**Kick-off: standard-size digital servo**

Our customer supplies steering and joint sets to a large maker of model cars and robot kits, and that contract is renewed every year. It needs a standard-size digital position servo that drops into frames and takes horns already in production, so that the maker changes nothing on its side. Plan for 100,000 a year.

**Performance at 6 V**
- Stall torque 1.99 N m, speed 375 degrees a second, commanded travel 180 degrees.
- No more than 18.6 W drawn at stall.
- Working load 3.3 kg at the end of a 20 mm horn, intermittent. Stall lasts seconds, and the shaft then also takes the horn's side pull of 100 N.
- Less than 1 degree of play at the shaft, because the driver feels it in the steering.

**What it fits**
- Frame opening 41 x 20.7 mm, with a notch for the lead at one end.
- Four fixings, 48 x 9.5 mm apart, with the usual rubber bushes. These need 4.5 mm holes in tabs 2.5 mm thick, open to the tab ends through 2.5 mm slots.
- Output axis on the long centreline, 10.15 mm from the middle of the fixings toward the lead.
- At most 32 mm below the mounting face and 20 mm above it.
- Horns with a 25-tooth, 5.95 mm spline and an M3 screw.
- A receiver with three pins at 2.54 mm pitch, which sends pulses of 500 to 2,500 microseconds.

**Use**
- Mass up to 65 g with the lead, since robot joints carry each other.
- Dry, dusty surroundings.
- The customer repairs returns, so the servo must open and close with a screwdriver.

We make small geared drives. Our finest gear cutter is module 0.3, and we cannot grind bores of only a few millimetres after hardening.

# The design

**What stall does to the shaft**

At stall, 1.99 N m on a 20 mm horn is a pull of 100 N. The working load needs 3.3 x 9.81 x 0.02 = 0.65 N m, a third of stall. Strength is therefore set by stall, and heat by how long stall lasts.

**Motor beside the shaft, sensor under it**

The output axis lies near one end of the opening, which leaves about 30 mm beyond it. A motor in line with the shaft would waste that length. It would also take the place of the angle sensor, which would then need gears of its own and would read their play. I stand the motor at the far end, run the gears over it, and put the sensor under the shaft.

The shaft needs at most 1.99 x 6.54 rad/s / 4 = 3.3 W. A brushed motor of 9 mN m and 18,900 rpm gives 4.5 W, or 3.6 W after four meshes at 95% each. Its can is 17 mm across. The case is 17.7 mm wide inside at the motor's front, so an 18 mm can would not go in.

**Four stages in an 18 mm case**

Stall sets the ratio: 1.99 N m over 9 mN m x 0.81 is about 273. Three stages would need 6.5 each. With 10 teeth on the pinion and module 0.3, that makes a wheel of 19.5 mm, and the upper case has 17.8 mm inside. Four stages fit: 10:53, 12:48 and 12:48 at module 0.3, then 13:42 at module 0.4, 274 to 1 in all. The output wheel, 17.3 mm over its tips, fills the width. Pinions are shifted out by 0.4 module against undercut and wheels in by the same, so centres stay standard.

The train folds back and forth between two pins, 11 and 20 mm from the output axis. The rear pin comes almost over the motor pinion. Moving it aside, clear of that pinion, would take 2.5 mm, and its wheel has 1.5 mm to spare. It therefore stands on a moulded tower above the motor pinion, and wheel B is hollow to cover the tower.

**Which teeth need steel**

Tooth stress is force / (face x module x form factor), with a form factor of about 0.3.

| Mesh | Force | Face in mesh | Stress | Wheel |
|---|---|---|---|---|
| Motor to A | 5.7 N | 1 mm | 63 MPa | brass |
| A to B | 24 N | 1.3 mm | 200 MPa | brass |
| B to C | 90 N | 2 mm | 500 MPa | hardened 42CrMo4 |
| C to output | 237 N | 3.3 mm | 600 MPa | hardened stainless 420 |

Pinions A, B and C are hardened 42CrMo4. The motor pinion is brass, pressed on the plain shaft. The pinions and wheels A, B and C are turned from bar and hobbed. Pinions A, B and C have their teeth turned down at one end and pressed into a toothed hole in their wheels, so the torque passes through teeth and not friction alone.

The pins are bought needle rollers. At stall the centre pin sees an estimated 590 N mm, which is 750 MPa at 2 mm and 1,800 MPa at 1.5 mm, so it is 2 mm. The rear pin takes the 90 N of its heavier mesh and stays at 1.5 mm. We cannot grind the gear bores, so they are reamed 0.03 mm over the pins.

**Holding the output shaft**

The horn pulls 4 mm above the upper bearing, and the mesh adds 252 N low down. Over 7.4 mm between bearings, and each at its own worst direction of pull, the upper one gets 153 + 48 N, about 200 N, and the lower 53 + 204 N, about 260 N. An MR106 (rated 218 N static) and a 618/6 (440 N) take this.

The sensor's shaft could serve as the lower pivot, which saves a bearing. But 260 N acting 7.9 mm above its bush gives 1,300 MPa in a 2.5 mm brass shaft. The lower bearing therefore rides on a hollow spigot moulded on the middle case, with ribs to the walls, and the potentiometer's shaft passes through it. A sprung acetal key turns that shaft without lost motion and leaves the side load on the bearings.

The output gear is metal injection moulded. Its spline, teeth, key pocket and off-centre stop pin come out in one piece; turning could not make the pin. The bearing faces are ground afterwards. The pin meets posts in the top case 4 degrees beyond the commanded travel each way.

**A case in three mouldings**

The case is glass-filled nylon (PA6-GF30), split above and below the middle case, so motor, gears and board each have an open side. At 100,000 a year moulds suit it, and they ask for half a degree of draft and walls near 1.1 mm. Aluminium would carry heat better, but would add about 14 g by estimate and pass 65 g. Four 2 x 32 mm screws from below clamp all three parts and reach 7.2 mm into the top case. Brass inserts hold both ends of the centre pin and the top of the rear pin.

**Board and lead**

The board, 19.3 x 17.4 mm, lies beside the motor under the potentiometer. It carries the controller, a 3.3 V regulator and an H-bridge rated 5 A. Two wires go to the motor and three to the potentiometer, and none crosses a moving joint. The three-core lead leaves through a rubber grommet that the case squeezes by 0.4 mm when it closes.

**Order of assembly and repair**

1. Gear A slides in from the side under the tower; then both pins are pressed in.
2. Motor and potentiometer go in from below and are screwed down.
3. Gear B, the output gear and gear C drop on from above and are greased; the top case follows.
4. The case is turned over for the soldered board, the bottom cover and the screws.

For repair, the four screws free the top case, and three of the four gears lift out. Gear A needs its pin pulled first.

**Check against the brief**

- **Opening, fixings, axis, spline, M3 and plug:** met, with the notch for the lead to be confirmed. The body is 40.5 x 20.2 mm at its widest, the opening 41 x 20.7 mm; the middle of the holes, 48 x 9.5 mm apart, lies 10.15 mm from the axis. The customer has yet to say whether the frame's notch passes the 7.6 mm grommet.
- **Height:** met, 27.5 of 32 mm below the mounting face and 16.7 of 20 mm above.
- **Mass:** met, 55.6 of 65 g.
- **Stall torque:** to be tested. 9 mN m x 274 x 0.81 = 2.0 N m leaves no margin, and at 70% efficiency it would be 1.73 N m. If the 0.3 mN m of drag estimated below acts at stall too, 1.93 N m is a miss, and the motor must give 9.3 mN m at the same current.
- **Speed:** to be tested. A winding for 17,200 rpm would give 377 degrees a second before friction, and a drag of 9 x 2 / 377 = 0.05 mN m at the motor would take the 2 degrees in hand. A lower ratio would cost stall torque, so the winding is 10% faster. 18,900 / 274 gives 414 degrees a second, which leaves room for a drag of 9 x 39 / 414 = 0.85 mN m. I estimate 0.3 mN m for grease, bearings and potentiometer, and so 400 degrees a second.
- **Travel:** met, 90 degrees each way with stops at 94.
- **Pulse response:** to be tested; the firmware is still to be written.
- **Power:** to be tested. The motor has 1.4 ohm, and bridge, lead and plug add an estimated 0.13 ohm. At full duty they would pass 3.9 A at stall and draw 24 W, so the firmware has to hold the bridge's duty to 87% until the potentiometer shows a fifth of full speed. The motor then gets 0.87 x 6 / 1.53 = 3.41 A, and the servo draws 0.87 x 3.41 x 6 = 17.8 W. The plug is rated 3 A, with 3.5 A in peaks, and carries pulses of 3.4 A, so this too is for seconds. The stall torque has to be tested with that limit.
- **3.3 kg at 20 mm:** the torque is there; heating is to be tested.
- **Stall with 100 N side pull:** to be tested. The bearings hold, the upper with less than a tenth in hand. Driven into a stop post instead, the upper one gets 313 x 4.75 / 7.4 = 201 N from the stop pin and about 220 N with the mesh, just over its 218 N, and the blow of the running motor comes on top. That calls for a bearing of higher rating, or a stop that loads it less. The nylon spigot is the other weak spot. I estimate 47 MPa and a lean of 0.6 degrees, to be tested; if it gives, it needs a metal sleeve.
- **Play under 1 degree:** to be tested; estimated at 0.9. The tolerances of the moulded gear centres have to be added up first; if they take it past 1 degree, the teeth need less backlash.
- **Dust:** to be tested. The seams have no gasket, the bearings are open, and there is 0.11 mm round the shaft. It is not a servo for water.
- **Opens with a screwdriver:** met, four cross-head screws hold the case.
- **100,000 a year:** the processes suit it; capacity is to be tested.

Two limits remain, and the first stays open. Nothing senses current or heat: at stall the motor takes 3.4² x 1.4 = 16 W into 17.5 g, about 2 K a second, so the firmware has to cut the duty to 29% once the shaft has been blocked for 5 seconds. That leaves a third of the torque, about the working load, and a ninth of the heat. The winding heats faster than the motor as a whole, so its temperature after those 5 seconds has to be worked out before release. And there is no brake, so the servo holds its position only while powered.

design.py (build123d, millimetres) builds the pieces and their assembly, and ends with product, the parts list, where each made piece names the folder of its shop programs. Its other words: bodies: what moves as one, the first standing still; joins: how the copies of a body hold; joints: a tree, each at 0 in the pose drawn; couples: gears, screws, belts and cables; cables: drawn only; order: each copy with the way it comes from, and how far; show: about six seconds of the product at work; yearly: how many are made in a year; spec: the ratings, loads, sizes and flows of such a product; drives: what moves each axis; tools: tool points with their payload. Part 1 of 2:

FILE: design.py
"""JX PDI-standard-size digital servo: 6 V, 1.99 N m at stall, 180 degrees."""
import math
from functools import cache

from build123d import *


# The servo's own frame: Z runs up the output axis from the base, X from that axis toward the motor.

# ---- Case
LENGTH, WIDTH, HEIGHT = 40.5, 20.2, 44.2
LOWER_SEAM, UPPER_SEAM, SHOULDER = 6, 27.5, 36.5
CASE_X = (LENGTH - WIDTH) / 2  # middle of the case
CABLE_END = -WIDTH / 2
DRAFT, BOSS_DRAFT = 0.5, 1
SLOPE = math.tan(math.radians(DRAFT))
WALL, INSIDE_R = 1.1, 0.3
CORNER_R, EDGE_R, LEAD_IN = 0.5, 0.2, 0.3
TOP_INSET = (UPPER_SEAM - LOWER_SEAM) * SLOPE  # what the draft takes off each side between the seams

# ---- Mounting tabs: standard servo pattern
TAB_SPAN, TAB_T, TAB_R = 56.2, 2.5, 2
MOUNT_PITCH, MOUNT_D, MOUNT_SLOT = (48, 9.5), 4.5, 2.5
RIB_W, RIB_H, RIB_L = 1.2, 1.8, 7.2

# ---- Top case
TOP_WALL, SHOULDER_CHAMFER = 1, 0.3
HOOD_D, HOOD_W, HOOD_END, HOOD_TOP, HOOD_NOSE_D, NECK_R = 19.6, 17.7, 24.8, 38.4, 13.8, 2
PLATE_START, PLATE_TOP, BUMP_D = 11.6, 39, 4.6
LABEL_X, LABEL_SIZE, LABEL_R, LABEL_T = 18, (10.5, 16), 1, 0.1
RECESS_SIZE, RECESS_R, RECESS_DEPTH = (11, 16.5), 0.6, 0.3
BOSS_D, BOSS_TOP, STEP_D, STEP_TOP, SHAFT_HOLE = 12.8, 40, 11, 40.3, 6.2
CEILING, HOOD_CEILING = SHOULDER - WALL, HOOD_TOP - WALL
PIN_BOSS_Z = 36.5
POST_R, POST_ANGLES, POST_END, POST_Z = 5.15, (45, 78), 6.5, 34.2  # stop posts: inner radius, degrees from +X, back, underside
POST_CORE_D, POST_CORE_R, POST_CORE_ANGLE = 1.4, 7.6, 58  # cored against sinking

# ---- Bottom cover
COVER_INSET, COVER_R, COVER_BEVEL, COVER_EDGE_R = 0.15, 0.7, 16, 0.6
FLOOR = 1.3
NOTCH, NOTCH_R, SCREW_SEAT = 4.9, 1.5, 2.7  # corner recesses for the screw heads
LIP_W, LIP_H, LIP_PLAY = 1, 1, 0.05
PEDESTAL_X, PEDESTAL_SIZE, PEDESTAL_TOP = 3.7, (7, 3.6), 6.9  # squeezes the foam pad by 30%

# ---- Case screws
SCREW_PITCH = (LENGTH - 4.6, WIDTH - 4.6)
SCREW_HOLE, SCREW_PILOT, SCREW_BOSS_D = 2.2, 1.6, 4.1
SCREW_D, SCREW_HEAD = 2, (3.8, 1.66)
SCREW_L, TIP_ROOM = 32, 0.5
SCREWS = [(CASE_X + i * SCREW_PITCH[0] / 2, j * SCREW_PITCH[1] / 2) for i in (-1, 1) for j in (-1, 1)]

# ---- Gear train: module, pinion teeth, wheel teeth; 274 to 1 in all
STAGE_1 = (0.3, 10, 53)
STAGE_2 = (0.3, 12, 48)  # gear A to gear B
STAGE_3 = (0.3, 12, 48)  # gear B to gear C
STAGE_4 = (0.4, 13, 42)  # gear C to the output
PRESSURE_ANGLE, SHIFT, BACKLASH = 20, 0.4, 0.02  # pinions are shifted out, wheels in
CENTRE_X = STAGE_4[0] * (STAGE_4[1] + STAGE_4[2]) / 2
REAR_X = CENTRE_X + STAGE_3[0] * (STAGE_3[1] + STAGE_3[2]) / 2
MOTOR_X = CENTRE_X + STAGE_1[0] * (STAGE_1[1] + STAGE_1[2]) / 2
A_Z, A_FACE, A_PINION_L, A_STUB_D = 27.6, 1, 2.9, 3.8
B_Z, B_FACE, B_HUB_D, B_HOLLOW_D, B_HEIGHT, B_ROOF = 28.9, 1.3, 10.8, 8.5, 4.9, 1.8
END_FLOAT = 0.15  # of each gear, so that the case screws put no load on gears or bearings
GEAR_TOP = PIN_BOSS_Z - END_FLOAT
B_PINION_Z, B_STUB_L, B_STUB_D = 31.9, 1.9, 3.8
C_Z, C_WHEEL_Z, C_FACE, C_STUB_D = A_Z + A_PINION_L, 34.1, 2, 5.2
C_HUB_D = 4  # takes the end thrust, and keeps wheel C off the top case
MOTOR_PINION_Z, MOTOR_PINION_L = 26.5, 2.2
STUB_PRESS, MOTOR_PINION_PRESS, BORE_LEAD_IN = 0.02, 0.02, 0.1
C_FLANK_PRESS = 0  # wheel C is as hard as its pinion, so it grips only the ground tips of the stub
SOCKET_CLEAR = 0.35  # in modules: the teeth of a socket stop short of the stub's hobbed root fillets
CENTRE_PIN_D, CENTRE_PIN_L, REAR_PIN_D, REAR_PIN_L, REAR_PIN_Z = 2, 11.8, 1.5, 7.8, 29.8  # needle rollers to DIN 5402-3
GEAR_PLAY, INSERT_PLAY = 0.03, 0.015  # on the bought pins, so it is added to the holes; a wheel's press closes its pinion's bore a little
CENTRE_PIN_PRESS, REAR_PIN_PRESS = 0.02, 0.015  # the foot of each pin is tight, in brass and in nylon
PIN_INSERT, PIN_INSERT_NOSE, REAR_INSERT, DECK_INSERT = (6, 1.1), (3, 0.5), (4, 1.4), (6, 1.5)  # over the knurl and long
INSERT_PRESS = 0.1

# ---- Output gear: 25-tooth servo spline with an M3 horn screw
OUTPUT_Z, SKIRT_D, SKIRT_L, OUTPUT_FACE, COLLAR_D = 29, 15.4, 1.4, 3.4, 6.8  # a plain skirt under the teeth holds the bearing
OUTPUT_ROOT_R = 0.3 * STAGE_4[0]  # the mould rounds the roots of the teeth, as a hob does on the other gears
SPLINE_D, SPLINE_ROOT_D, SPLINE_L, SPLINE_TEETH, SPLINE_LAND, SPLINE_CHAMFER = 5.95, 5.25, 4.2, 25, 0.1, 0.3
SPLINE_DRAFT, MIM_DRAFT = 0.2, 0.5
HORN_THREAD, HORN_TAP_DRILL, HORN_SINK = 3, 2.5, 3.6
HORN_THREAD_L, HORN_DRILL_L = 5, 6.6
UPPER_BEARING, UPPER_BEARING_Z = (6, 10, 2.5, 0.4), 36.9  # MR106: bore, outside, width and the thickness of a ring
LOWER_BEARING = (6, 13, 3.5, 0.7)  # 618/6
COLLAR_TOP = UPPER_BEARING_Z - END_FLOAT
RELIEF, JOURNAL_PLAY, BEARING_EDGE = 0.1, 0.02, 0.15
UPPER_SEAT_PRESS, LOWER_SEAT_PRESS = 0.06, 0.01  # moulded in nylon; ground to M5 in steel, for a bearing of clearance MC4
KEY_SIZE, KEY_R, KEY_L, KEY_BACK, KEY_PRESS = (3.2, 4.2), 0.5, 3.6, 1.3, 0.06  # its back is tight in the gear
GATE_GROOVE_W, GATE_GROOVE_DEPTH = 1.8, 0.5  # keeps the gate's vestige under the face that the key seats on
JAW_W, JAW_T, JAW_GAP, JAW_PAD, JAW_PINCH = 2.8, 0.8, 1.8, 0.3, 0.03  # its jaws are sprung on the flats of the potentiometer
KEY_Z = OUTPUT_Z + LOWER_BEARING[2] + RELIEF
STOP_PIN_D, STOP_PIN_R, STOP_PIN_TOP = 2.4, 6.35, 36.8  # moulded on the gear
TRAVEL, OVERTRAVEL = 90, 4  # each way: commanded, and on to the stop posts
HORN_R = 20  # where the load acts on a usual horn, which is sold apart

# ---- Middle case
DECK_Z, DISH_D, DISH_DEPTH = 26.1, 16.8, 0.2
SEAT_Z, POT_Z = 24.9, 21.9  # the seats of motor and potentiometer
GEAR_A_WAY = 16.8  # gear A slides in from the side through this width
TOWER_D, TOWER_TOP, TOWER_POST_D, CHAMBER_TOP = 7, 30, 4.2, 28.9
SPIGOT_FOOT_D, SPIGOT_BORE, POT_BOSS_D = 9.6, 2.7, 7
DECK_RIB_W, DECK_RIB_PITCH, DECK_RIB_TOP = 1.1, 4, 28.6
CRADLE_R, CRADLE_T, CRADLE_ARC, CRADLE_Z = 8.8, 0.9, 38, 8.5
LEDGE_X, LEDGE_W, LEDGE_Y, BOARD_PINCH = (-3, 8.5), 0.9, 7.9, 0.04

# ---- Motor
MOTOR_D, MOTOR_L, MOTOR_CAP, MOTOR_BOSS, MOTOR_SHAFT_D = 17, 19, 2, (6, 1.3), 1.5
MOTOR_PILOT = 6.05
MOTOR_SCREW_Y, MOTOR_SCREW_SEAT, MOTOR_TAB_Y, MOTOR_TAB = 5.5, 26.8, 5.5, (1.6, 0.3, 2.4)
SMALL_SCREW_D, SMALL_HOLE, SMALL_PILOT, SMALL_BOSS_D = 1.6, 1.8, 1.25, 3.3
MOTOR_SCREW_L, MOTOR_SCREW_HEAD, POT_SCREW_L, POT_SCREW_HEAD = 4, (3.2, 1.3), 6, (3, 1.33)

# ---- Potentiometer
POT_D, POT_L, POT_BUSH, POT_EAR_T = 11, 5, (4, 1), 0.8
POT_SHAFT_D, POT_FLATS, POT_TAB_X, POT_TAB_PITCH, POT_TAB = 2.5, 1.6, -3.5, 2.5, (0.3, 1, 2.4)
POT_SCREWS = [(5, -5.6), (5, 5.6)]
POT_SHAFT_TOP, POT_PLAY = 34.3, 0.04
POT_EAR_Z = POT_Z - POT_L + POT_EAR_T

# ---- Board
BOARD_Z, BOARD_T, BOARD_X, BOARD_W, BOARD_CUT = 9, 1, (-8.7, 10.6), 17.4, 4.6
LEAD_PADS = [(-4, 2), (-4, 0), (-4, -2)]  # signal, plus, ground
MOTOR_PADS = [(8.9, 5.2), (8.9, -5.2)]
POT_PADS = [(-7.3, 2), (-7.3, 0), (-7.3, -2)]  # ground, wiper, 3.3 V
POWER_HOLE, SIGNAL_HOLE = 0.8, 0.6
PAD_SIZE, PAD_T = (7, 3.6), 3

# ---- Grommet, lead and plug
LEAD_Z, WIRE_D, WIRE_PITCH = 4.4, 1.35, 1.4
FLANGE, FLANGE_T, FLANGE_R = (7.6, 4.6), 1.1, 0.6
BOOT_ROOT, BOOT_TIP, BOOT_L, BOOT_R, BOOT_BLEND = (5.7, 3.2), (5.3, 2.8), 3.7, 0.7, 0.35
NECK, INNER_FLANGE, INNER_FLANGE_T = (5.8, 2 * (LOWER_SEAM - LEAD_Z)), (7.4, 3.8), 0.9
NECK_SQUEEZE, NECK_GRIP = 0.4, 0.2  # the case closes on the neck, which then grips the lead; sideways the notch holds it
BOOT_TIP_R = 0.25
LEAD_L, LEAD_TWIST_L = 265, 18
LEAD_RUN = [(6, 25), (None, 23), (12, 180), (13, 180), (14, 180), (15, 180), (16, 110)]  # radius and degrees, or a straight; coiled
MOTOR_WIRE_D, MOTOR_WIRE_Z, POT_WIRE_D = 1.1, 4.4, 0.8
POT_LOOP_X, POT_LOOP_Y, POT_LOOP_Z, POT_LOOP_PITCH = 3, 2.1, (13, 15.6), 1.6  # slack that lets the board be lifted out
PLUG, PLUG_PITCH, PLUG_ENTRY = (14, 7.9, 2.7), 2.54, 3  # JR servo plug

LOW = (Align.CENTER, Align.CENTER, Align.MIN)
HIGH = (Align.CENTER, Align.CENTER, Align.MAX)


def level(z):
    return Plane.XY.offset(z)


def case_outline(inset, radius=CORNER_R):
    with BuildSketch() as outline:
        with Locations((CASE_X, 0)):
            RectangleRounded(LENGTH - 2 * inset, WIDTH - 2 * inset, radius)
    return outline.sketch


def room_outline(inset):
    """The room inside a case part, which leaves a screw boss in each corner."""
    with BuildSketch() as outline:
        with Locations((CASE_X, 0)):
            Rectangle(LENGTH - 2 * inset, WIDTH - 2 * inset)
        for x, y in SCREWS:
            with Locations((x + math.copysign(SCREW_BOSS_D / 2, x), y + math.copysign(SCREW_BOSS_D / 2, y))):
                RectangleRounded(2 * SCREW_BOSS_D, 2 * SCREW_BOSS_D, SCREW_BOSS_D / 2, mode=Mode.SUBTRACT)
        fillet([v for v in outline.vertices() if max(abs(v.X - CASE_X) - CASE_X, abs(v.Y)) > WIDTH / 2 - inset - 0.01], INSIDE_R + EDGE_R)
    return outline.sketch


def drafted(outline, z0, z1, angle=DRAFT):
    """An outline raised or sunk from z0 to z1, narrowing by its draft."""
    with BuildPart() as prism:
        with BuildSketch(level(z0)):
            add(outline)
        extrude(amount=abs(z1 - z0), dir=(0, 0, z1 - z0))
    neutral = Plane(origin=(0, 0, z0), z_dir=(0, 0, z1 - z0))
    return [solid.draft([face for face in solid.faces() if abs(face.normal_at().Z) < 0.5], neutral, angle) for solid in prism.solids()]


def room(inset, mouth, floor):
    """The core that hollows a case part, drafted and rounded at its end."""
    core, = drafted(room_outline(inset), mouth, floor)
    return core.fillet(INSIDE_R, core.edges().group_by(Axis.Z)[-1])


def roots(part, plane):
    """The edges at which bosses stand free on the faces that lie in a plane, or pockets open in them."""
    return [edge for face in part.faces().filter_by(plane) if plane.contains(face.center(), 0.01) for wire in face.inner_wires() for edge in wire.edges()]


def tip_diameter(module, teeth, shift):
    return module * (teeth + 2 + 2 * shift)


def root_diameter(module, teeth, shift):
    return module * (teeth - 2.5 + 2 * shift)


def tooth_outline(module, teeth, shift, tip_d=None, root_d=None, thinner=0, root_r=0):
    """Involute teeth, the first on +X; tip_d tops them, root_d raises their roots, thinner takes a press fit off their flanks, and root_r rounds their roots."""
    alpha = math.radians(PRESSURE_ANGLE)
    base = module * teeth * math.cos(alpha) / 2
    tip = (tip_d or tip_diameter(module, teeth, shift)) / 2
    root = (root_d or root_diameter(module, teeth, shift)) / 2
    foot = max(base, root)
    thickness = module * (math.pi / 2 + 2 * shift * math.tan(alpha)) - BACKLASH - thinner

    def flank(radius, middle, side):
        roll = math.acos(min(base / radius, 1))
        turn = middle + side * (thickness / (module * teeth) + math.tan(alpha) - alpha - math.tan(roll) + roll)
        return radius * math.cos(turn), radius * math.sin(turn)

    pitch = 2 * math.pi / teeth
    with BuildSketch() as outline:
        with BuildLine():
            for middle in (k * pitch for k in range(teeth)):
                for side in (-1, 1):
                    ThreePointArc(*(flank(r, middle, side) for r in (foot, (foot + tip) / 2, tip)))
                    if root < foot:
                        Line(flank(root, middle, side), flank(foot, middle, side))
                RadiusArc(flank(tip, middle, -1), flank(tip, middle, 1), -tip)
                RadiusArc(flank(root, middle, 1), flank(root, middle + pitch, -1), -root)
        make_face()
        if root_r:
            fillet([v for v in outline.vertices() if math.hypot(v.X, v.Y) < root + 0.01], root_r)
    return outline.sketch


def socket_bore(stage):
    return root_diameter(stage[0], stage[1], SHIFT) + 2 * SOCKET_CLEAR * stage[0]


def socket_outline(stage, stub_d, flank_press=STUB_PRESS):
    """The toothed hole in a wheel that the stub of its pinion is pressed into."""
    return tooth_outline(stage[0], stage[1], SHIFT, stub_d - STUB_PRESS, socket_bore(stage), flank_press)


def spline_outline():
    """V-shaped teeth with a narrow land at tip and root."""
    pitch = 360 / SPLINE_TEETH
    with BuildSketch() as outline:
        with BuildLine():
            Polyline([Vector(d / 2, side * SPLINE_LAND / 2).rotate(Axis.Z, (k + step) * pitch) for k in range(SPLINE_TEETH)
                      for d, step in ((SPLINE_D, 0), (SPLINE_ROOT_D, 0.5)) for side in (-1, 1)], close=True)
        make_face()
    return outline.sketch


def turned(*corners):
    """A half section from (diameter, height) corners, to revolve about Z."""
    with BuildSketch(Plane.XZ) as section:
        with BuildLine():
            Polyline([(d / 2, z) for d, z in corners], close=True)
        make_face()
    return section.sketch


def pocket(d, mouth, floor, lead_in=LEAD_IN):
    """The half section of a round pocket with a chamfered mouth."""
    return turned((0, mouth), (d + 2 * lead_in, mouth), (d, mouth + math.copysign(lead_in, floor - mouth)), (d, floor), (0, floor))


def bore(section, x=0, y=0):
    """Cuts a revolved half section at (x, y) out of the piece that is being built."""
    revolve(Pos(x, y) * section, Axis((x, y, 0), (0, 0, 1)), mode=Mode.SUBTRACT)


# ---------------------------------------------------------------- Case

@cache
def make_top_case():
    tab_top = UPPER_SEAM + TAB_T
    with BuildPart() as top:
        # Shell
        with BuildSketch(level(UPPER_SEAM)):
            add(case_outline(TOP_INSET))
        extrude(amount=SHOULDER - UPPER_SEAM, taper=DRAFT)
        chamfer(top.edges().group_by(Axis.Z)[-1], SHOULDER_CHAMFER)

        # Mounting tabs with their open holes and ribs
        with BuildPart() as tabs:
            with BuildSketch(level(UPPER_SEAM)):
                with Locations((CASE_X, 0)):
                    RectangleRounded(TAB_SPAN, WIDTH - 2 * TOP_INSET, TAB_R)
            extrude(amount=TAB_T, taper=DRAFT)
            fillet(tabs.edges().group_by(Axis.Z)[-1], EDGE_R)
            with BuildSketch(level(UPPER_SEAM)):
                with Locations((CASE_X, 0)):
                    with GridLocations(*MOUNT_PITCH, 2, 2):
                        Circle(MOUNT_D / 2)
                    with GridLocations(TAB_SPAN, MOUNT_PITCH[1], 2, 2):
                        Rectangle(TAB_SPAN - MOUNT_PITCH[0], MOUNT_SLOT)
            extrude(amount=TAB_T, mode=Mode.SUBTRACT)
        with BuildSketch(Plane.XZ):
            for side in (-1, 1):
                foot = CASE_X + side * (LENGTH / 2 - 2 * TOP_INSET)
                with BuildLine():
                    Polyline((foot, tab_top), (foot + side * RIB_L, tab_top), (foot, tab_top + RIB_H), close=True)
                make_face()
        extrude(amount=RIB_W / 2, both=True)

        # Hood over the gears, label platform and bearing boss
        hood_foot = SHOULDER - SHOULDER_CHAMFER
        with BuildPart() as hood:
            with BuildSketch(mode=Mode.PRIVATE) as plan:
                Circle(HOOD_D / 2)
                Rectangle(HOOD_END, HOOD_W, align=(Align.MIN, Align.CENTER))
                fillet(plan.vertices().filter_by_position(Axis.X, 1, CENTRE_X), NECK_R)
                with Locations((REAR_X, 0)):
                    Circle(HOOD_NOSE_D / 2)
            add(drafted(plan.sketch, hood_foot, HOOD_TOP, BOSS_DRAFT))
            fillet(hood.edges().group_by(Axis.Z)[-1], EDGE_R)
        with BuildPart() as platform:
            with BuildSketch(mode=Mode.PRIVATE) as plan:
                with Locations((PLATE_START, 0)):
                    Rectangle(HOOD_END - PLATE_START, HOOD_W, align=(Align.MIN, Align.CENTER))
                with Locations((CENTRE_X, 0)):
                    Circle(BUMP_D / 2)
                    Rectangle(BUMP_D / 2, BUMP_D, align=(Align.MIN, Align.CENTER))
            add(drafted(plan.sketch, hood_foot, PLATE_TOP, BOSS_DRAFT))
            fillet(platform.edges().group_by(Axis.Z)[-1], EDGE_R)
        with BuildSketch(level(PLATE_TOP)):
            with Locations((LABEL_X, 0)):
                RectangleRounded(*RECESS_SIZE, RECESS_R)
        extrude(amount=-RECESS_DEPTH, mode=Mode.SUBTRACT)
        with BuildSketch(level(HOOD_TOP)):
            Circle(BOSS_D / 2)
        extrude(amount=BOSS_TOP - HOOD_TOP, taper=BOSS_DRAFT)
        fillet(top.edges().group_by(Axis.Z)[-1], EDGE_R)
        with Locations((0, 0, BOSS_TOP)):
            Cylinder(STEP_D / 2, STEP_TOP - BOSS_TOP, align=LOW)
        fillet(top.edges().group_by(Axis.Z)[-1], EDGE_R)

        # Two posts, one with the side walls and hollowed to the stop pin, that bear the stall torque
        with BuildPart(mode=Mode.PRIVATE) as posts:
            with BuildSketch(level(POST_Z)):
                for side in (-1, 1):
                    with BuildLine():
                        Polyline((0, 0), *(Vector(WIDTH, 0).rotate(Axis.Z, side * a) for a in POST_ANGLES), close=True)
                    make_face()
                    with Locations(Vector(-STOP_PIN_R, 0).rotate(Axis.Z, -side * (TRAVEL + OVERTRAVEL))):
                        Circle(STOP_PIN_D / 2 + JOURNAL_PLAY, mode=Mode.SUBTRACT)
                Rectangle(2 * POST_END, WIDTH, mode=Mode.INTERSECT)
                Circle(POST_R, mode=Mode.SUBTRACT)
            extrude(amount=HOOD_TOP - POST_Z)

        # Room for the gears, which leaves the posts standing
        add(room(TOP_INSET + TOP_WALL, UPPER_SEAM, CEILING) - posts.part, mode=Mode.SUBTRACT)
        with BuildPart(mode=Mode.SUBTRACT) as vault:
            with BuildSketch(level(CEILING - INSIDE_R)):
                Circle(HOOD_D / 2 - WALL)
                Rectangle(HOOD_END - WALL, HOOD_W - 2 * WALL, align=(Align.MIN, Align.CENTER))
                with Locations((REAR_X, 0)):
                    Circle(HOOD_NOSE_D / 2 - WALL)
            extrude(amount=HOOD_CEILING - CEILING + INSIDE_R, taper=BOSS_DRAFT)
            fillet(vault.edges().group_by(Axis.Z)[-1], INSIDE_R)
            add(posts.part, mode=Mode.SUBTRACT)

        # Bosses for the gear pins
        with BuildSketch(level(HOOD_CEILING)):
            with Locations((CENTRE_X, 0)):
                Circle(PIN_INSERT[0] / 2 + WALL)
            with Locations((REAR_X, 0)):
                Circle(REAR_INSERT[0] / 2 + WALL)
        extrude(amount=PIN_BOSS_Z - HOOD_CEILING)
        fillet(roots(top.part, level(HOOD_CEILING)), INSIDE_R)

        # Bearing seat, pin pockets and pilot holes
        seat_top = UPPER_BEARING_Z + UPPER_BEARING[2]
        bore(pocket(UPPER_BEARING[1] - UPPER_SEAT_PRESS, HOOD_CEILING, seat_top, POST_R - (UPPER_BEARING[1] - UPPER_SEAT_PRESS) / 2))
        with Locations((0, 0, seat_top)):
            Cylinder(UPPER_BEARING[1] / 2 - 2 * UPPER_BEARING[3], RELIEF, align=LOW, mode=Mode.SUBTRACT)
            Cylinder(SHAFT_HOLE / 2, STEP_TOP - seat_top, align=LOW, mode=Mode.SUBTRACT)
        for x, (d, length) in ((CENTRE_X, PIN_INSERT), (REAR_X, REAR_INSERT)):
            bore(pocket(d - INSERT_PRESS, PIN_BOSS_Z, PIN_BOSS_Z + length, BORE_LEAD_IN), x)
        with Locations((CENTRE_X, 0, PIN_BOSS_Z + PIN_INSERT[1])):
            Cylinder(PIN_INSERT_NOSE[0] / 2, PIN_INSERT_NOSE[1], align=LOW, mode=Mode.SUBTRACT)
        for x, y in SCREWS:
            bore(pocket(SCREW_PILOT, UPPER_SEAM, SCREW_SEAT + SCREW_L + TIP_ROOM + RELIEF), x, y)
        with Locations([Vector(POST_CORE_R, 0, POST_Z).rotate(Axis.Z, side * POST_CORE_ANGLE) for side in (-1, 1)]):
            Cylinder(POST_CORE_D / 2, HOOD_CEILING - POST_Z, align=LOW, mode=Mode.SUBTRACT)
    return top.part


def cradle_outline():
    """The curved wall between motor and board, with a straight leg to each side wall."""
    knee = Vector(-CRADLE_R, 0).rotate(Axis.Z, CRADLE_ARC)
    with BuildSketch() as outline:
        with Locations((MOTOR_X, 0)):
            Circle(CRADLE_R + CRADLE_T)
            with Locations((knee.X, 0)):
                Rectangle(CRADLE_T, WIDTH - WALL, align=(Align.MAX, Align.CENTER))
                Rectangle(2 * MOTOR_D, 2 * WIDTH, align=(Align.MIN, Align.CENTER), mode=Mode.SUBTRACT)
            Circle(CRADLE_R, mode=Mode.SUBTRACT)
    return outline.sketch


def pinion_chamber():
    """The room for the motor pinion, through the deck and up to the underside of the tower's post."""
    with BuildPart() as chamber:
        with BuildSketch(level(SEAT_Z)):
            with Locations(((REAR_X + MOTOR_X) / 2, 0)):
                SlotCenterToCenter(MOTOR_X - REAR_X, TOWER_POST_D)
        extrude(amount=CHAMBER_TOP - SEAT_Z)
    return chamber.part


@cache
def make_middle_case():
    with BuildPart() as middle:
        with BuildSketch(level(LOWER_SEAM)):
            add(case_outline(0))
        extrude(amount=UPPER_SEAM - LOWER_SEAM, taper=DRAFT)

        # Rooms for the motor and the board, either side of the cradle
        add(room(WALL, LOWER_SEAM, DECK_Z), mode=Mode.SUBTRACT)
        add(drafted(cradle_outline(), CRADLE_Z, DECK_Z, -DRAFT))

        # Ledges that the board lies against; each runs on as a ramped rib that pinches the board's edge
        back, pinch = WIDTH / 2 - WALL / 2, BOARD_W / 2 - BOARD_PINCH
        with BuildSketch(mode=Mode.PRIVATE) as ledges:
            with Locations([(x, side * (LEDGE_Y + back) / 2) for x in LEDGE_X for side in (-1, 1)]):
                Rectangle(LEDGE_W, back - LEDGE_Y)
        add(drafted(ledges.sketch, BOARD_Z + BOARD_T, DECK_Z, -DRAFT))
        with BuildSketch(*(Plane.YZ.offset(x) for x in LEDGE_X)):
            for side in (-1, 1):
                with BuildLine():
                    Polyline([(side * y, z) for y, z in ((back, BOARD_Z + BOARD_T), (pinch, BOARD_Z + BOARD_T), (pinch, BOARD_Z), (back, BOARD_Z - 2 * BOARD_T))], close=True)
                make_face()
        extrude(amount=LEDGE_W / 2 - RELIEF, both=True)

        # Seats under the deck for motor, potentiometer and centre pin
        with BuildSketch(level(DECK_Z)):
            with Locations((CENTRE_X, 0)):
                Circle(DECK_INSERT[0] / 2 + WALL)
            with Locations((MOTOR_X, 0)):
                Circle(MOTOR_BOSS[0] / 2 + WALL)
                SlotCenterToCenter(2 * MOTOR_SCREW_Y, MOTOR_SCREW_HEAD[0] + WALL, rotation=90)
        extrude(amount=SEAT_Z - DECK_Z)
        with Locations([(x, y, POT_EAR_Z) for x, y in POT_SCREWS]):
            Cone(SMALL_BOSS_D / 2, SMALL_BOSS_D / 2 + 2 * (DECK_Z - POT_EAR_Z) * SLOPE, DECK_Z - POT_EAR_Z, align=LOW)
        fillet(roots(middle.part, level(DECK_Z)), INSIDE_R)

        # The spigot runs on under the deck as the potentiometer's seat; ribs to the walls and the cradle hold it upright
        with BuildSketch(mode=Mode.PRIVATE) as ribs:
            Circle(POT_BOSS_D / 2)
            with GridLocations(DECK_RIB_PITCH, 0, 2, 1):
                Rectangle(DECK_RIB_W, 2 * back)
            with Locations((-back, 0)):
                Rectangle(back + MOTOR_X - CRADLE_R - CRADLE_T / 2, DECK_RIB_W, align=(Align.MIN, Align.CENTER))
        add(drafted(ribs.sketch, POT_Z, DECK_Z, -DRAFT))

        # Locating lip, open where gear A slides in
        with BuildSketch(level(UPPER_SEAM)):
            add(case_outline(TOP_INSET + TOP_WALL + LIP_PLAY))
            add(case_outline(TOP_INSET + TOP_WALL + LIP_PLAY + LIP_W), mode=Mode.SUBTRACT)
            with Locations(SCREWS):
                Rectangle(SCREW_BOSS_D + 3 * INSIDE_R, SCREW_BOSS_D + 3 * INSIDE_R, mode=Mode.SUBTRACT)
            with Locations((CENTRE_X, 0)):
                Rectangle(GEAR_A_WAY, WIDTH, mode=Mode.SUBTRACT)
        extrude(amount=LIP_H)
        chamfer([e for e in middle.edges().group_by(Axis.Z)[-1]
                 if max(abs(e.center().X - CASE_X) - CASE_X, abs(e.center().Y)) > WIDTH / 2 - TOP_INSET - TOP_WALL - LIP_W / 4], LEAD_IN)

        # Hollow spigot for the lower bearing with its ribs, and the tower of the rear pin
        journal, spigot_top = LOWER_BEARING[0] - JOURNAL_PLAY, OUTPUT_Z + LOWER_BEARING[2] - RELIEF
        revolve(turned((0, UPPER_SEAM), (SPIGOT_FOOT_D, UPPER_SEAM), (LOWER_BEARING[0] + 2 * LOWER_BEARING[3], OUTPUT_Z), (journal + 2 * RELIEF, OUTPUT_Z),
                       (journal, OUTPUT_Z + RELIEF), (journal, spigot_top - LEAD_IN), (journal - 2 * LEAD_IN, spigot_top), (0, spigot_top)), Axis.Z)
        reach = WIDTH / 2 - TOP_INSET - TOP_WALL - LIP_W / 2
        with BuildSketch(level(UPPER_SEAM)):
            with GridLocations(DECK_RIB_PITCH, 0, 2, 1):
                Rectangle(DECK_RIB_W, 2 * reach)
            Rectangle(reach, DECK_RIB_W, align=(Align.MAX, Align.CENTER))
        extrude(amount=DECK_RIB_TOP - UPPER_SEAM)
        with Locations((MOTOR_X, 0, UPPER_SEAM)):
            Cylinder(TOWER_D / 2, TOWER_TOP - UPPER_SEAM, align=LOW)
        with Locations((CENTRE_X, 0, UPPER_SEAM)):
            Box(GEAR_A_WAY, WIDTH, spigot_top - UPPER_SEAM, align=LOW, mode=Mode.SUBTRACT)
            Cylinder(DISH_D / 2 - RELIEF, DISH_DEPTH, align=HIGH, mode=Mode.SUBTRACT)
        with Locations((REAR_X, 0, CHAMBER_TOP)):
            Cylinder(TOWER_POST_D / 2, B_PINION_Z - CHAMBER_TOP, align=LOW)

        # Bores and screw holes
        bore(pocket(POT_BUSH[0] + POT_PLAY, POT_Z, POT_Z + POT_BUSH[1] + RELIEF))
        bore(turned((0, POT_Z), (SPIGOT_BORE + LEAD_IN, POT_Z), (SPIGOT_BORE, spigot_top), (0, spigot_top)))
        bore(pocket(DECK_INSERT[0] - INSERT_PRESS, UPPER_SEAM - DISH_DEPTH, A_Z - DECK_INSERT[1], BORE_LEAD_IN), CENTRE_X)
        bore(pocket(REAR_PIN_D - REAR_PIN_PRESS, B_PINION_Z, REAR_PIN_Z, EDGE_R), REAR_X)

        # The motor's pilot ends under the deck, so the whole wall of the tower stands on it
        bore(pocket(MOTOR_PILOT, SEAT_Z, SEAT_Z + MOTOR_BOSS[1] + RELIEF), MOTOR_X)
        add(pinion_chamber(), mode=Mode.SUBTRACT)
        with Locations((MOTOR_X, 0, UPPER_SEAM)):
            with GridLocations(0, 2 * MOTOR_SCREW_Y, 1, 2):
                CounterBoreHole(SMALL_HOLE / 2, MOTOR_SCREW_HEAD[0] / 2 + RELIEF, UPPER_SEAM - MOTOR_SCREW_SEAT, UPPER_SEAM - SEAT_Z)
        for x, y in POT_SCREWS:
            bore(pocket(SMALL_PILOT, POT_EAR_Z, POT_Z - POT_L + POT_SCREW_L + TIP_ROOM, EDGE_R), x, y)
        mouth = SCREW_HOLE + (UPPER_SEAM - LOWER_SEAM) * SLOPE
        for x, y in SCREWS:
            bore(turned((0, LOWER_SEAM), (mouth, LOWER_SEAM), (SCREW_HOLE, (LOWER_SEAM + UPPER_SEAM) / 2), (mouth, UPPER_SEAM), (0, UPPER_SEAM)), x, y)
    return middle.part


@cache
def make_bottom_cover():
    corners = [(CASE_X + i * LENGTH / 2, j * WIDTH / 2) for i in (-1, 1) for j in (-1, 1)]
    inner = WALL + LIP_PLAY + LIP_W
    with BuildPart() as cover:
        # The full outline down to the screw seats, then the bevelled base between the corner recesses
        band, = drafted(case_outline(COVER_INSET, COVER_R), LOWER_SEAM, SCREW_SEAT)
        add(band)
        with BuildPart(mode=Mode.SUBTRACT):  # the outer edges of the screw seats are rounded
            with BuildSketch():
                with Locations(corners):
                    Rectangle(2 * NOTCH, 2 * NOTCH)
            extrude(amount=SCREW_SEAT + COVER_EDGE_R)
            add(band.fillet(COVER_EDGE_R, band.edges().group_by(Axis.Z)[0]), mode=Mode.SUBTRACT)
        with BuildPart() as base:
            add(drafted(case_outline(COVER_INSET + (LOWER_SEAM - SCREW_SEAT) * SLOPE, NOTCH_R + COVER_R), SCREW_SEAT, 0, COVER_BEVEL))
            fillet(base.edges().group_by(Axis.Z)[0], COVER_EDGE_R)
            with BuildSketch():
                with Locations(corners):
                    RectangleRounded(2 * NOTCH, 2 * NOTCH, NOTCH_R)
            extrude(amount=SCREW_SEAT, mode=Mode.SUBTRACT)

        # Room inside, with a step over each recess
        with BuildSketch(level(SCREW_SEAT + WALL)):
            add(room_outline(COVER_INSET + WALL))
        extrude(amount=LOWER_SEAM - SCREW_SEAT - WALL, mode=Mode.SUBTRACT)
        with BuildPart(mode=Mode.SUBTRACT) as well:
            with BuildSketch(level(SCREW_SEAT)):
                add(case_outline(COVER_INSET + WALL, NOTCH_R))
            extrude(amount=WALL)
            add(drafted(case_outline(COVER_INSET + WALL, NOTCH_R), SCREW_SEAT, FLOOR, COVER_BEVEL))
            with BuildSketch():
                with Locations(corners):
                    RectangleRounded(2 * (NOTCH + WALL), 2 * (NOTCH + WALL), NOTCH_R + WALL)
            extrude(amount=LOWER_SEAM, mode=Mode.SUBTRACT)
            fillet(well.edges().group_by(Axis.Z)[0], INSIDE_R)

        # Tongues that locate it in the middle case
        with BuildSketch(mode=Mode.PRIVATE) as tongues:
            add(case_outline(WALL + LIP_PLAY))
            add(case_outline(inner), mode=Mode.SUBTRACT)
            with Locations(SCREWS):
                Rectangle(SCREW_BOSS_D + 3 * INSIDE_R, SCREW_BOSS_D + 3 * INSIDE_R, mode=Mode.SUBTRACT)
            with Locations((CASE_X, 0)):
                Rectangle(LENGTH, INNER_FLANGE[0] + 2 * EDGE_R, mode=Mode.SUBTRACT)
            with Locations((MOTOR_X + NOTCH / 4, 0)):
                Rectangle(MOTOR_D / 2 + NOTCH / 2, WIDTH, mode=Mode.SUBTRACT)
        add(drafted(tongues.sketch, LOWER_SEAM + LIP_H, FLOOR, -DRAFT))
        chamfer([e for e in cover.edges().group_by(Axis.Z)[-1]
                 if max(abs(e.center().X - CASE_X) - CASE_X, abs(e.center().Y)) > WIDTH / 2 - WALL - LIP_W / 4], LEAD_IN)

        # Pedestal for the board pad
        with BuildSketch(level(FLOOR)):
            with Locations((PEDESTAL_X, 0)):
                Rectangle(PEDESTAL_SIZE[0], WALL)
                with GridLocations((PEDESTAL_SIZE[0] - WALL) / 2, 0, 3, 1):
                    Rectangle(WALL, PEDESTAL_SIZE[1])
        extrude(amount=PEDESTAL_TOP - FLOOR, taper=2 * DRAFT)

        # Notch for the grommet, and the screw holes
        with BuildSketch(Plane.YZ.offset(CABLE_END)):
            with Locations((0, LOWER_SEAM)):
                Rectangle(*NECK, align=(Align.CENTER, Align.MAX))
                Trapezoid(NECK[0] + 2 * LEAD_IN, LEAD_IN, 45, rotation=180, align=(Align.CENTER, Align.MIN))
        extrude(amount=inner, mode=Mode.SUBTRACT)
        for x, y in SCREWS:
            bore(turned((0, SCREW_SEAT), (SCREW_HOLE, SCREW_SEAT), (SCREW_HOLE + 2 * RELIEF, LOWER_SEAM), (0, LOWER_SEAM)), x, y)
    return cover.part


@cache
def make_label():
    with BuildPart() as label:
        with BuildSketch():
            RectangleRounded(*LABEL_SIZE, LABEL_R)
        extrude(amount=LABEL_T)
    return label.part


@cache
def make_grommet():
    """Along X, with the back of its outer flange at 0."""
    neck_l = COVER_INSET + WALL + LIP_PLAY
    with BuildPart() as grommet:
        with BuildSketch(Plane.YZ):
            RectangleRounded(*FLANGE, FLANGE_R)
        extrude(amount=-FLANGE_T)
        fillet(grommet.edges().group_by(Axis.X)[0], LEAD_IN)
        with BuildSketch(Plane.YZ.offset(-FLANGE_T)):
            RectangleRounded(*BOOT_ROOT, BOOT_R)
        with BuildSketch(Plane.YZ.offset(-FLANGE_T - BOOT_L)):
            RectangleRounded(*BOOT_TIP, BOOT_R)
        loft()
        fillet(grommet.edges().group_by(Axis.X)[0], BOOT_TIP_R)
        fillet(roots(grommet.part, Plane.YZ.offset(-FLANGE_T)), BOOT_BLEND)
        with BuildSketch(Plane.YZ):
            Rectangle(NECK[0] + NECK_GRIP, NECK[1] + NECK_SQUEEZE)
        extrude(amount=neck_l)
        with BuildSketch(Plane.YZ.offset(neck_l)):
            RectangleRounded(*INNER_FLANGE, FLANGE_R)
        extrude(amount=INNER_FLANGE_T)
        with BuildSketch(Plane.YZ):
            SlotCenterToCenter(2 * WIRE_PITCH, WIRE_PITCH)
        extrude(amount=FLANGE_T + BOOT_L, both=True, mode=Mode.SUBTRACT)
    return grommet.part


# ---------------------------------------------------------------- Gears

@cache
def make_output_gear():
    """Stands on the underside of its skirt."""
    module, _, teeth = STAGE_4
    wheel_top, collar_top, tip = SKIRT_L + OUTPUT_FACE, COLLAR_TOP - OUTPUT_Z, HEIGHT - OUTPUT_Z
    spline_foot, journal = tip - SPLINE_L, UPPER_BEARING[0] - JOURNAL_PLAY
    with BuildPart() as gear:
        Cylinder(SKIRT_D / 2, SKIRT_L, align=LOW)
        extrude(Pos(0, 0, SKIRT_L) * tooth_outline(module, teeth, -SHIFT, root_r=OUTPUT_ROOT_R), OUTPUT_FACE)

        # Collar and stop pin
        for x, d, top in ((0, COLLAR_D, collar_top), (-STOP_PIN_R, STOP_PIN_D, STOP_PIN_TOP - OUTPUT_Z)):
            with BuildSketch(level(wheel_top)):
                with Locations((x, 0)):
                    Circle(d / 2)
            extrude(amount=top - wheel_top, taper=MIM_DRAFT)

        # Journal and spline
        Cylinder(journal / 2, spline_foot, align=LOW)
        add(drafted(spline_outline(), spline_foot, tip, SPLINE_DRAFT))
        bore(turned((SPLINE_D - 2 * SPLINE_CHAMFER, tip), (SPLINE_D + 2 * SPLINE_CHAMFER, tip), (SPLINE_D + 2 * SPLINE_CHAMFER, tip - 2 * SPLINE_CHAMFER)))

        # M3 thread for the horn screw
        bore(turned((0, tip), (HORN_SINK, tip), (HORN_THREAD, tip - (HORN_SINK - HORN_THREAD) / 2), (HORN_THREAD, tip - HORN_THREAD_L),
                    (HORN_TAP_DRILL, tip - HORN_THREAD_L), (HORN_TAP_DRILL, tip - HORN_DRILL_L),
                    (0, tip - HORN_DRILL_L - HORN_TAP_DRILL / 2 / math.tan(math.radians(70)))))

        # Seat of the lower bearing and pocket for the key
        bore(pocket(LOWER_BEARING[1] - LOWER_SEAT_PRESS, 0, LOWER_BEARING[2]))
        Cylinder(LOWER_BEARING[1] / 2 - LOWER_BEARING[3], KEY_Z - OUTPUT_Z, align=LOW, mode=Mode.SUBTRACT)
        with BuildSketch(level(KEY_Z - OUTPUT_Z)):
            RectangleRounded(*KEY_SIZE, KEY_R)
        extrude(amount=KEY_L, mode=Mode.SUBTRACT)
        chamfer(roots(gear.part, level(KEY_Z - OUTPUT_Z)), LEAD_IN)
    return gear.part


def through_hole(d, length):
    """The half section of a reamed bore from z = 0 to length, with a lead-in at z = 0."""
    return pocket(d, 0, length, BORE_LEAD_IN)


def pinion(stage, teeth_l, length, pin_d, stub_d, stub_end, shoulder):
    """A pinion on z = 0. From stub_end to the shoulder its teeth are turned down to stub_d for its wheel; above them it may end in a plain hub"""
    module, teeth, _ = stage
    outside = tip_diameter(module, teeth, SHIFT) + 1
    with BuildPart() as gear:
        extrude(tooth_outline(module, teeth, SHIFT), teeth_l)
        bore(turned((stub_d - 2 * EDGE_R, stub_end), (stub_d, stub_end + math.copysign(EDGE_R, shoulder - stub_end)),
                    (stub_d, shoulder), (outside, shoulder), (outside, stub_end)))
        if length > teeth_l:
            Cylinder(C_HUB_D / 2, length, align=LOW)
        bore(through_hole(pin_d + GEAR_PLAY, length))
    return gear.part


@cache
def make_pinion_a():
    return pinion(STAGE_2, A_PINION_L, A_PINION_L, CENTRE_PIN_D, A_STUB_D, 0, A_FACE)


@cache
def make_pinion_b():
    length = GEAR_TOP - B_PINION_Z
    return pinion(STAGE_3, length, length, REAR_PIN_D, B_STUB_D, 0, B_STUB_L)


@cache
def make_pinion_c():
    shoulder = C_WHEEL_Z - C_Z
    return pinion(STAGE_4, shoulder + C_FACE, GEAR_TOP - C_Z, CENTRE_PIN_D, C_STUB_D, shoulder + C_FACE, shoulder)


@cache
def make_wheel_a():
    with BuildPart() as wheel:
        extrude(tooth_outline(STAGE_1[0], STAGE_1[2], -SHIFT), A_FACE)
        extrude(socket_outline(STAGE_2, A_STUB_D), A_FACE, mode=Mode.SUBTRACT)
    return wheel.part


@cache
def make_wheel_b():
    with BuildPart() as wheel:  # hollow, to cover the tower of the rear pin
        extrude(tooth_outline(STAGE_2[0], STAGE_2[2], -SHIFT), B_FACE)
        Cylinder(B_HUB_D / 2, B_HEIGHT, align=LOW)
        chamfer(wheel.edges().group_by(Axis.Z)[-1], LEAD_IN)
        bore(pocket(B_HOLLOW_D, 0, B_HEIGHT - B_ROOF))
        extrude(socket_outline(STAGE_3, B_STUB_D), B_HEIGHT, mode=Mode.SUBTRACT)
    return wheel.part


@cache
def make_wheel_c():
    with BuildPart() as wheel:
        extrude(tooth_outline(STAGE_3[0], STAGE_3[2], -SHIFT), C_FACE)
        extrude(socket_outline(STAGE_4, C_STUB_D, C_FLANK_PRESS), C_FACE, mode=Mode.SUBTRACT)
    return wheel.part


@cache
def make_motor_pinion():
    with BuildPart() as gear:
        extrude(tooth_outline(STAGE_1[0], STAGE_1[1], SHIFT), MOTOR_PINION_L)
        bore(through_hole(MOTOR_SHAFT_D - MOTOR_PINION_PRESS, MOTOR_PINION_L))
    return gear.part


def insert(size, hole, nose=None):
    """A brass seat for a gear pin, knurled outside, with its open face on z = 0"""
    d, length = size
    with BuildPart() as seat:
        Cylinder(d / 2, length, align=LOW)
        chamfer(seat.edges().group_by(Axis.Z)[-1], BORE_LEAD_IN)
        if nose:
            length += nose[1]
            Cylinder(nose[0] / 2, length, align=LOW)
        bore(through_hole(hole, length))
    return seat.part


@cache
def make_pin_insert():
    return insert(PIN_INSERT, CENTRE_PIN_D + INSERT_PLAY, PIN_INSERT_NOSE)


@cache
def make_rear_insert():
    return insert(REAR_INSERT, REAR_PIN_D + INSERT_PLAY)


@cache
def make_deck_insert():
    return insert(DECK_INSERT, CENTRE_PIN_D - CENTRE_PIN_PRESS)


@cache
def make_drive_key():
    """A spring fork. It turns the potentiometer without lost motion, but slides along and across the flats"""
    root, inner, pad = KEY_L - KEY_BACK, JAW_GAP / 2, POT_FLATS / 2 - JAW_PINCH
    with BuildPart() as key:
        with BuildSketch(level(root)):
            RectangleRounded(KEY_SIZE[0] + KEY_PRESS, KEY_SIZE[1] + KEY_PRESS, KEY_R)
        extrude(amount=KEY_BACK)
        chamfer(key.edges().group_by(Axis.Z)[-1], EDGE_R)
        with Locations((0, 0, KEY_L)):
            Box(KEY_SIZE[0] + KEY_PRESS, GATE_GROOVE_W, GATE_GROOVE_DEPTH, align=HIGH, mode=Mode.SUBTRACT)
        with BuildSketch(Plane.YZ):
            for side in (-1, 1):
                with BuildLine():
                    Polyline([(side * y, z) for y, z in ((inner + JAW_T, root), (inner + JAW_T, 0), (pad + LEAD_IN, 0), (pad, LEAD_IN),
                                                         (pad, LEAD_IN + JAW_PAD), (inner, LEAD_IN + 2 * JAW_PAD), (inner, root))], close=True)
                make_face()
        extrude(amount=JAW_W / 2, both=True)
    return key.part


# ---------------------------------------------------------------- Board

@cache
def make_board():
    with BuildPart() as board:
        with BuildSketch() as outline:
            with Locations((BOARD_X[0], 0)):
                Rectangle(BOARD_X[1] - BOARD_X[0], BOARD_W, align=(Align.MIN, Align.CENTER))
            with Locations([(BOARD_X[0], side * BOARD_W / 2) for side in (-1, 1)]):
                RectangleRounded(2 * BOARD_CUT, 2 * BOARD_CUT, 2, mode=Mode.SUBTRACT)
            with Locations(LEAD_PADS + MOTOR_PADS):
                Circle(POWER_HOLE / 2, mode=Mode.SUBTRACT)
            with Locations(POT_PADS):
                Circle(SIGNAL_HOLE / 2, mode=Mode.SUBTRACT)
        extrude(amount=BOARD_T)
    return board.part

@cache
def make_board_pad():
    with BuildPart() as pad:
        with BuildSketch():
            RectangleRounded(*PAD_SIZE, CORNER_R)
        extrude(amount=PAD_T)
    return pad.part


# ---------------------------------------------------------------- Bought parts

@cache
def make_motor():
    """Its front face lies on z = 0, the can below"""
    with BuildPart() as motor:
        Cylinder(MOTOR_D / 2, MOTOR_L - MOTOR_CAP, align=HIGH)
        fillet(motor.edges().group_by(Axis.Z)[-1], 0.8)
        with Locations((0, 0, MOTOR_CAP - MOTOR_L)):
            Cylinder(MOTOR_D / 2 - LEAD_IN, MOTOR_CAP, align=HIGH)  # brush cap
        Cylinder(MOTOR_BOSS[0] / 2, MOTOR_BOSS[1], align=LOW)
        chamfer(motor.edges().group_by(Axis.Z)[-1], LEAD_IN)
        with Locations((0, 0, -MOTOR_L)):
            Cylinder(MOTOR_BOSS[0] / 2, MOTOR_BOSS[1], align=HIGH)  # rear bearing
            with GridLocations(0, 2 * MOTOR_TAB_Y, 1, 2):
                Box(*MOTOR_TAB, align=HIGH)  # terminals
        with Locations((0, 0, -MOTOR_L - MOTOR_BOSS[1])):
            Cylinder((MOTOR_SHAFT_D + 2 * JOURNAL_PLAY) / 2, MOTOR_L + 2 * MOTOR_BOSS[1], align=LOW, mode=Mode.SUBTRACT)
        with GridLocations(0, 2 * MOTOR_SCREW_Y, 1, 2):
            Cylinder(SMALL_SCREW_D / 2, 3, align=HIGH, mode=Mode.SUBTRACT)
    return motor.part


@cache
def make_motor_shaft():
    tail = -MOTOR_L - MOTOR_BOSS[1]
    with BuildPart() as shaft:  # its tail is flush with the rear bearing
        with Locations((0, 0, tail)):
            Cylinder(MOTOR_SHAFT_D / 2, MOTOR_PINION_Z + MOTOR_PINION_L - SEAT_Z - tail, align=LOW)
        chamfer(shaft.edges().group_by(Axis.Z)[-1], EDGE_R)
    return shaft.part


@cache
def make_potentiometer():
    """Its front face lies on z = 0, the body below"""
    with BuildPart() as pot:
        Cylinder(POT_D / 2, POT_L, align=HIGH)
        Cylinder(POT_BUSH[0] / 2, POT_BUSH[1], align=LOW)
        with BuildSketch(level(-POT_L)):
            for x, y in POT_SCREWS:
                SlotCenterPoint((x / 2, y / 2), (x, y), SMALL_BOSS_D)
            with Locations(POT_SCREWS):
                Circle(SMALL_HOLE / 2, mode=Mode.SUBTRACT)
        extrude(amount=POT_EAR_T)
        with Locations((POT_TAB_X, 0, -POT_L)):
            with GridLocations(0, POT_TAB_PITCH, 1, 3):
                Box(*POT_TAB, align=HIGH)
        with Locations((0, 0, POT_EAR_T - POT_L)):
            Cylinder(POT_SHAFT_D / 2 + JOURNAL_PLAY, POT_L + POT_BUSH[1], align=LOW, mode=Mode.SUBTRACT)
    return pot.part


@cache
def make_potentiometer_shaft():
    foot, flats = POT_EAR_T - POT_L + RELIEF, KEY_Z - POT_Z - TIP_ROOM
    with BuildPart() as shaft:
        with Locations((0, 0, foot)):
            Cylinder(POT_SHAFT_D / 2, flats - foot, align=LOW)
        with BuildSketch(level(flats)):
            Circle(POT_SHAFT_D / 2)
            Rectangle(2 * POT_SHAFT_D, POT_FLATS, mode=Mode.INTERSECT)
        extrude(amount=POT_SHAFT_TOP - POT_Z - flats)
        chamfer(shaft.edges().group_by(Axis.Z)[-1], LEAD_IN)
    return shaft.part


@cache
def make_inner_ring(bearing):
    d, _, width, thick = bearing
    with BuildPart() as ring:
        revolve(turned((d, BEARING_EDGE), (d + 2 * BEARING_EDGE, 0), (d + 2 * thick, 0), (d + 2 * thick, width), (d + 2 * BEARING_EDGE, width), (d, width - BEARING_EDGE)), Axis.Z)
    return ring.part


@cache
def make_outer_ring(bearing):
    """With the room that its balls and their cage take"""
    d, outside, width, thick = bearing
    cage, rim = d + 2 * thick + RELIEF, outside - 2 * thick
    with BuildPart() as ring:
        revolve(turned((cage, LEAD_IN), (rim, LEAD_IN), (rim, 0), (outside - 2 * BEARING_EDGE, 0), (outside, BEARING_EDGE), (outside, width - BEARING_EDGE),
                       (outside - 2 * BEARING_EDGE, width), (rim, width), (rim, width - LEAD_IN), (cage, width - LEAD_IN)), Axis.Z)
    return ring.part


@cache
def make_pin(d, length):
    with BuildPart() as pin:
        Cylinder(d / 2, length, align=LOW)
        chamfer(pin.edges().filter_by(GeomType.CIRCLE), d / 10)
    return pin.part


@cache
def make_screw(d, length, head, pointed):
    """A pan head screw with a cross recess; the shank points to -z."""
    head_d, head_h = head
    point_d, point_l = (0.2 * d, 0.8 * d) if pointed else (0.75 * d, 0.12 * d)
    with BuildPart() as screw:
        Cylinder(head_d / 2, head_h, align=LOW)
        fillet(screw.edges().group_by(Axis.Z)[-1], head_h / 2)
        revolve(turned((0, 0), (d, 0), (d, point_l - length), (point_d, -length), (0, -length)), Axis.Z)
        with BuildSketch(level(head_h)):
            Rectangle(d, d / 4)
            Rectangle(d / 4, d)
        extrude(amount=-0.6 * head_h, mode=Mode.SUBTRACT)
    return screw.part


@cache
def make_plug():
    """Lies on z = 0; the wires enter at x = 0"""
    length, width, height = PLUG
    with BuildPart() as plug:
        Box(*PLUG, align=(Align.MIN, Align.CENTER, Align.MIN))
        chamfer(plug.edges().filter_by(Axis.X).group_by(Axis.Z)[-1], 0.6)  # keys it in the receiver
        with Locations((0, 0, height / 2)):
            with GridLocations(0, PLUG_PITCH, 1, 3):
                Box(2 * PLUG_ENTRY, 1.7, 1.7, mode=Mode.SUBTRACT)  # wire entries
                with Locations((length, 0, 0)):
                    Box(12, 0.9, 0.9, mode=Mode.SUBTRACT)  # sockets for 0.64 square pins
                with Locations((length / 2, 0, height / 2)):
                    Box(3, 1.4, 0.6, mode=Mode.SUBTRACT)  # latch windows
    return plug.part


# ---------------------------------------------------------------- Assembly

POSE = Pos(0, 0, WIDTH / 2) * Rot(90, 0, 0)


def place(x, y, z, turn=0):
    return POSE * Pos(x, y, z) * Rot(0, 0, turn)


def spot(x, y, z):
    return [round(v, 3) for v in place(x, y, z).position]


def way(x, y, z):
    return [x, -z, y]


def meshing(turn, stage):
    """The angle of a pinion that meshes, on the +X side, with a wheel turned so far."""
    return (180 + 180 / stage[1] - turn * stage[2] / stage[1]) % (360 / stage[1])


def lead_line():
    """Stations along the lead from the tip of the grommet to the plug: length run, x, y and heading, over the floor."""
    run = FLANGE_T + BOOT_L
    x, y, heading = CABLE_END - run, -LEAD_Z, math.pi
    bends = [(radius, radius * math.radians(size) if radius else size) for radius, size in LEAD_RUN]
    stations = [(run, x, y, heading)]
    for radius, length in [*bends, (None, LEAD_L - run - sum(length for _, length in bends))]:
        steps = math.ceil(length / 9)
        turn = length / steps / radius if radius else 0
        chord = 2 * radius * math.sin(turn / 2) if radius else length / steps
        for _ in range(steps):
            x, y = x + chord * math.cos(heading - turn / 2), y + chord * math.sin(heading - turn / 2)
            run, heading = run + length / steps, heading - turn
            stations.append((run, x, y, heading))
    return stations


def lead_core(row):
    """The points of one core of the flat lead (row 1 on top), which sinks to the floor and turns flat before the plug."""
    def ease(run, start, end):
        return (1 - math.cos(math.pi * min(max((run - start) / (end - start), 0), 1))) / 2

    def point(run, x, y, heading):
        flat = ease(run, LEAD_L - LEAD_TWIST_L, LEAD_L)
        on_edge, pitch = 1.5 * WIRE_PITCH, WIRE_PITCH + (PLUG_PITCH - WIRE_PITCH) * flat ** 2
        z = WIDTH / 2 + (on_edge - WIDTH / 2) * ease(run, LEAD_L / 8, LEAD_L / 3) + (PLUG[2] / 2 - on_edge) * flat
        aside, up = row * pitch * math.sin(flat * math.pi / 2), row * pitch * math.cos(flat * math.pi / 2)
        return Vector(x - aside * math.sin(heading), y + aside * math.cos(heading), z + up)

    through = []
    for run, x, y, heading in lead_line():
        ahead = Vector(math.cos(heading), math.sin(heading), 0)
        tangent = ahead + (point(run + 0.1, x, y, heading) - point(run - 0.1, x, y, heading)) * 5
        through.append(["case", [round(v, 2) for v in point(run, x, y, heading)], [round(v, 3) for v in tangent.normalized()]])
    through.append(["case", [round(v, 2) for v in point(run, x, y, heading) + ahead * PLUG_ENTRY], [round(v, 3) for v in ahead]])
    return through


def inside(x, y, z, direction):
    return ["case", spot(x, y, z), way(*direction)]


def pot_wire(x, y, row):
    """From its pad along the board, round a slanting loop and back to its tab on the potentiometer."""
    (low, high), middle = POT_LOOP_Z, row * POT_LOOP_PITCH
    across = Vector(0, 2 * POT_LOOP_Y, high - low)
    return [inside(x, y, BOARD_Z + BOARD_T, (0, 0, 1)), inside(x + low - BOARD_Z - BOARD_T, y, low, (1, 0, 0)),
            inside(POT_LOOP_X, middle - POT_LOOP_Y, low, (1, 0, 0)),
            inside(POT_LOOP_X + across.length / 2, middle, (low + high) / 2, [round(v, 3) for v in across.normalized()]),
            inside(POT_LOOP_X, middle + POT_LOOP_Y, high, (-1, 0, 0)), inside(POT_TAB_X + POT_TAB[0] / 2, row * POT_TAB_PITCH, high, (-1, 0, 0))]


B_TURN = meshing(0, STAGE_3)
A_TURN = 180 / STAGE_2[1] - B_TURN * STAGE_2[2] / STAGE_2[1] % (360 / STAGE_2[1])
MOTOR_TURN = meshing(A_TURN, STAGE_1)
FLIP = Rot(180, 0, 0)
_, PLUG_X, PLUG_Y, PLUG_HEADING = lead_line()[-1]
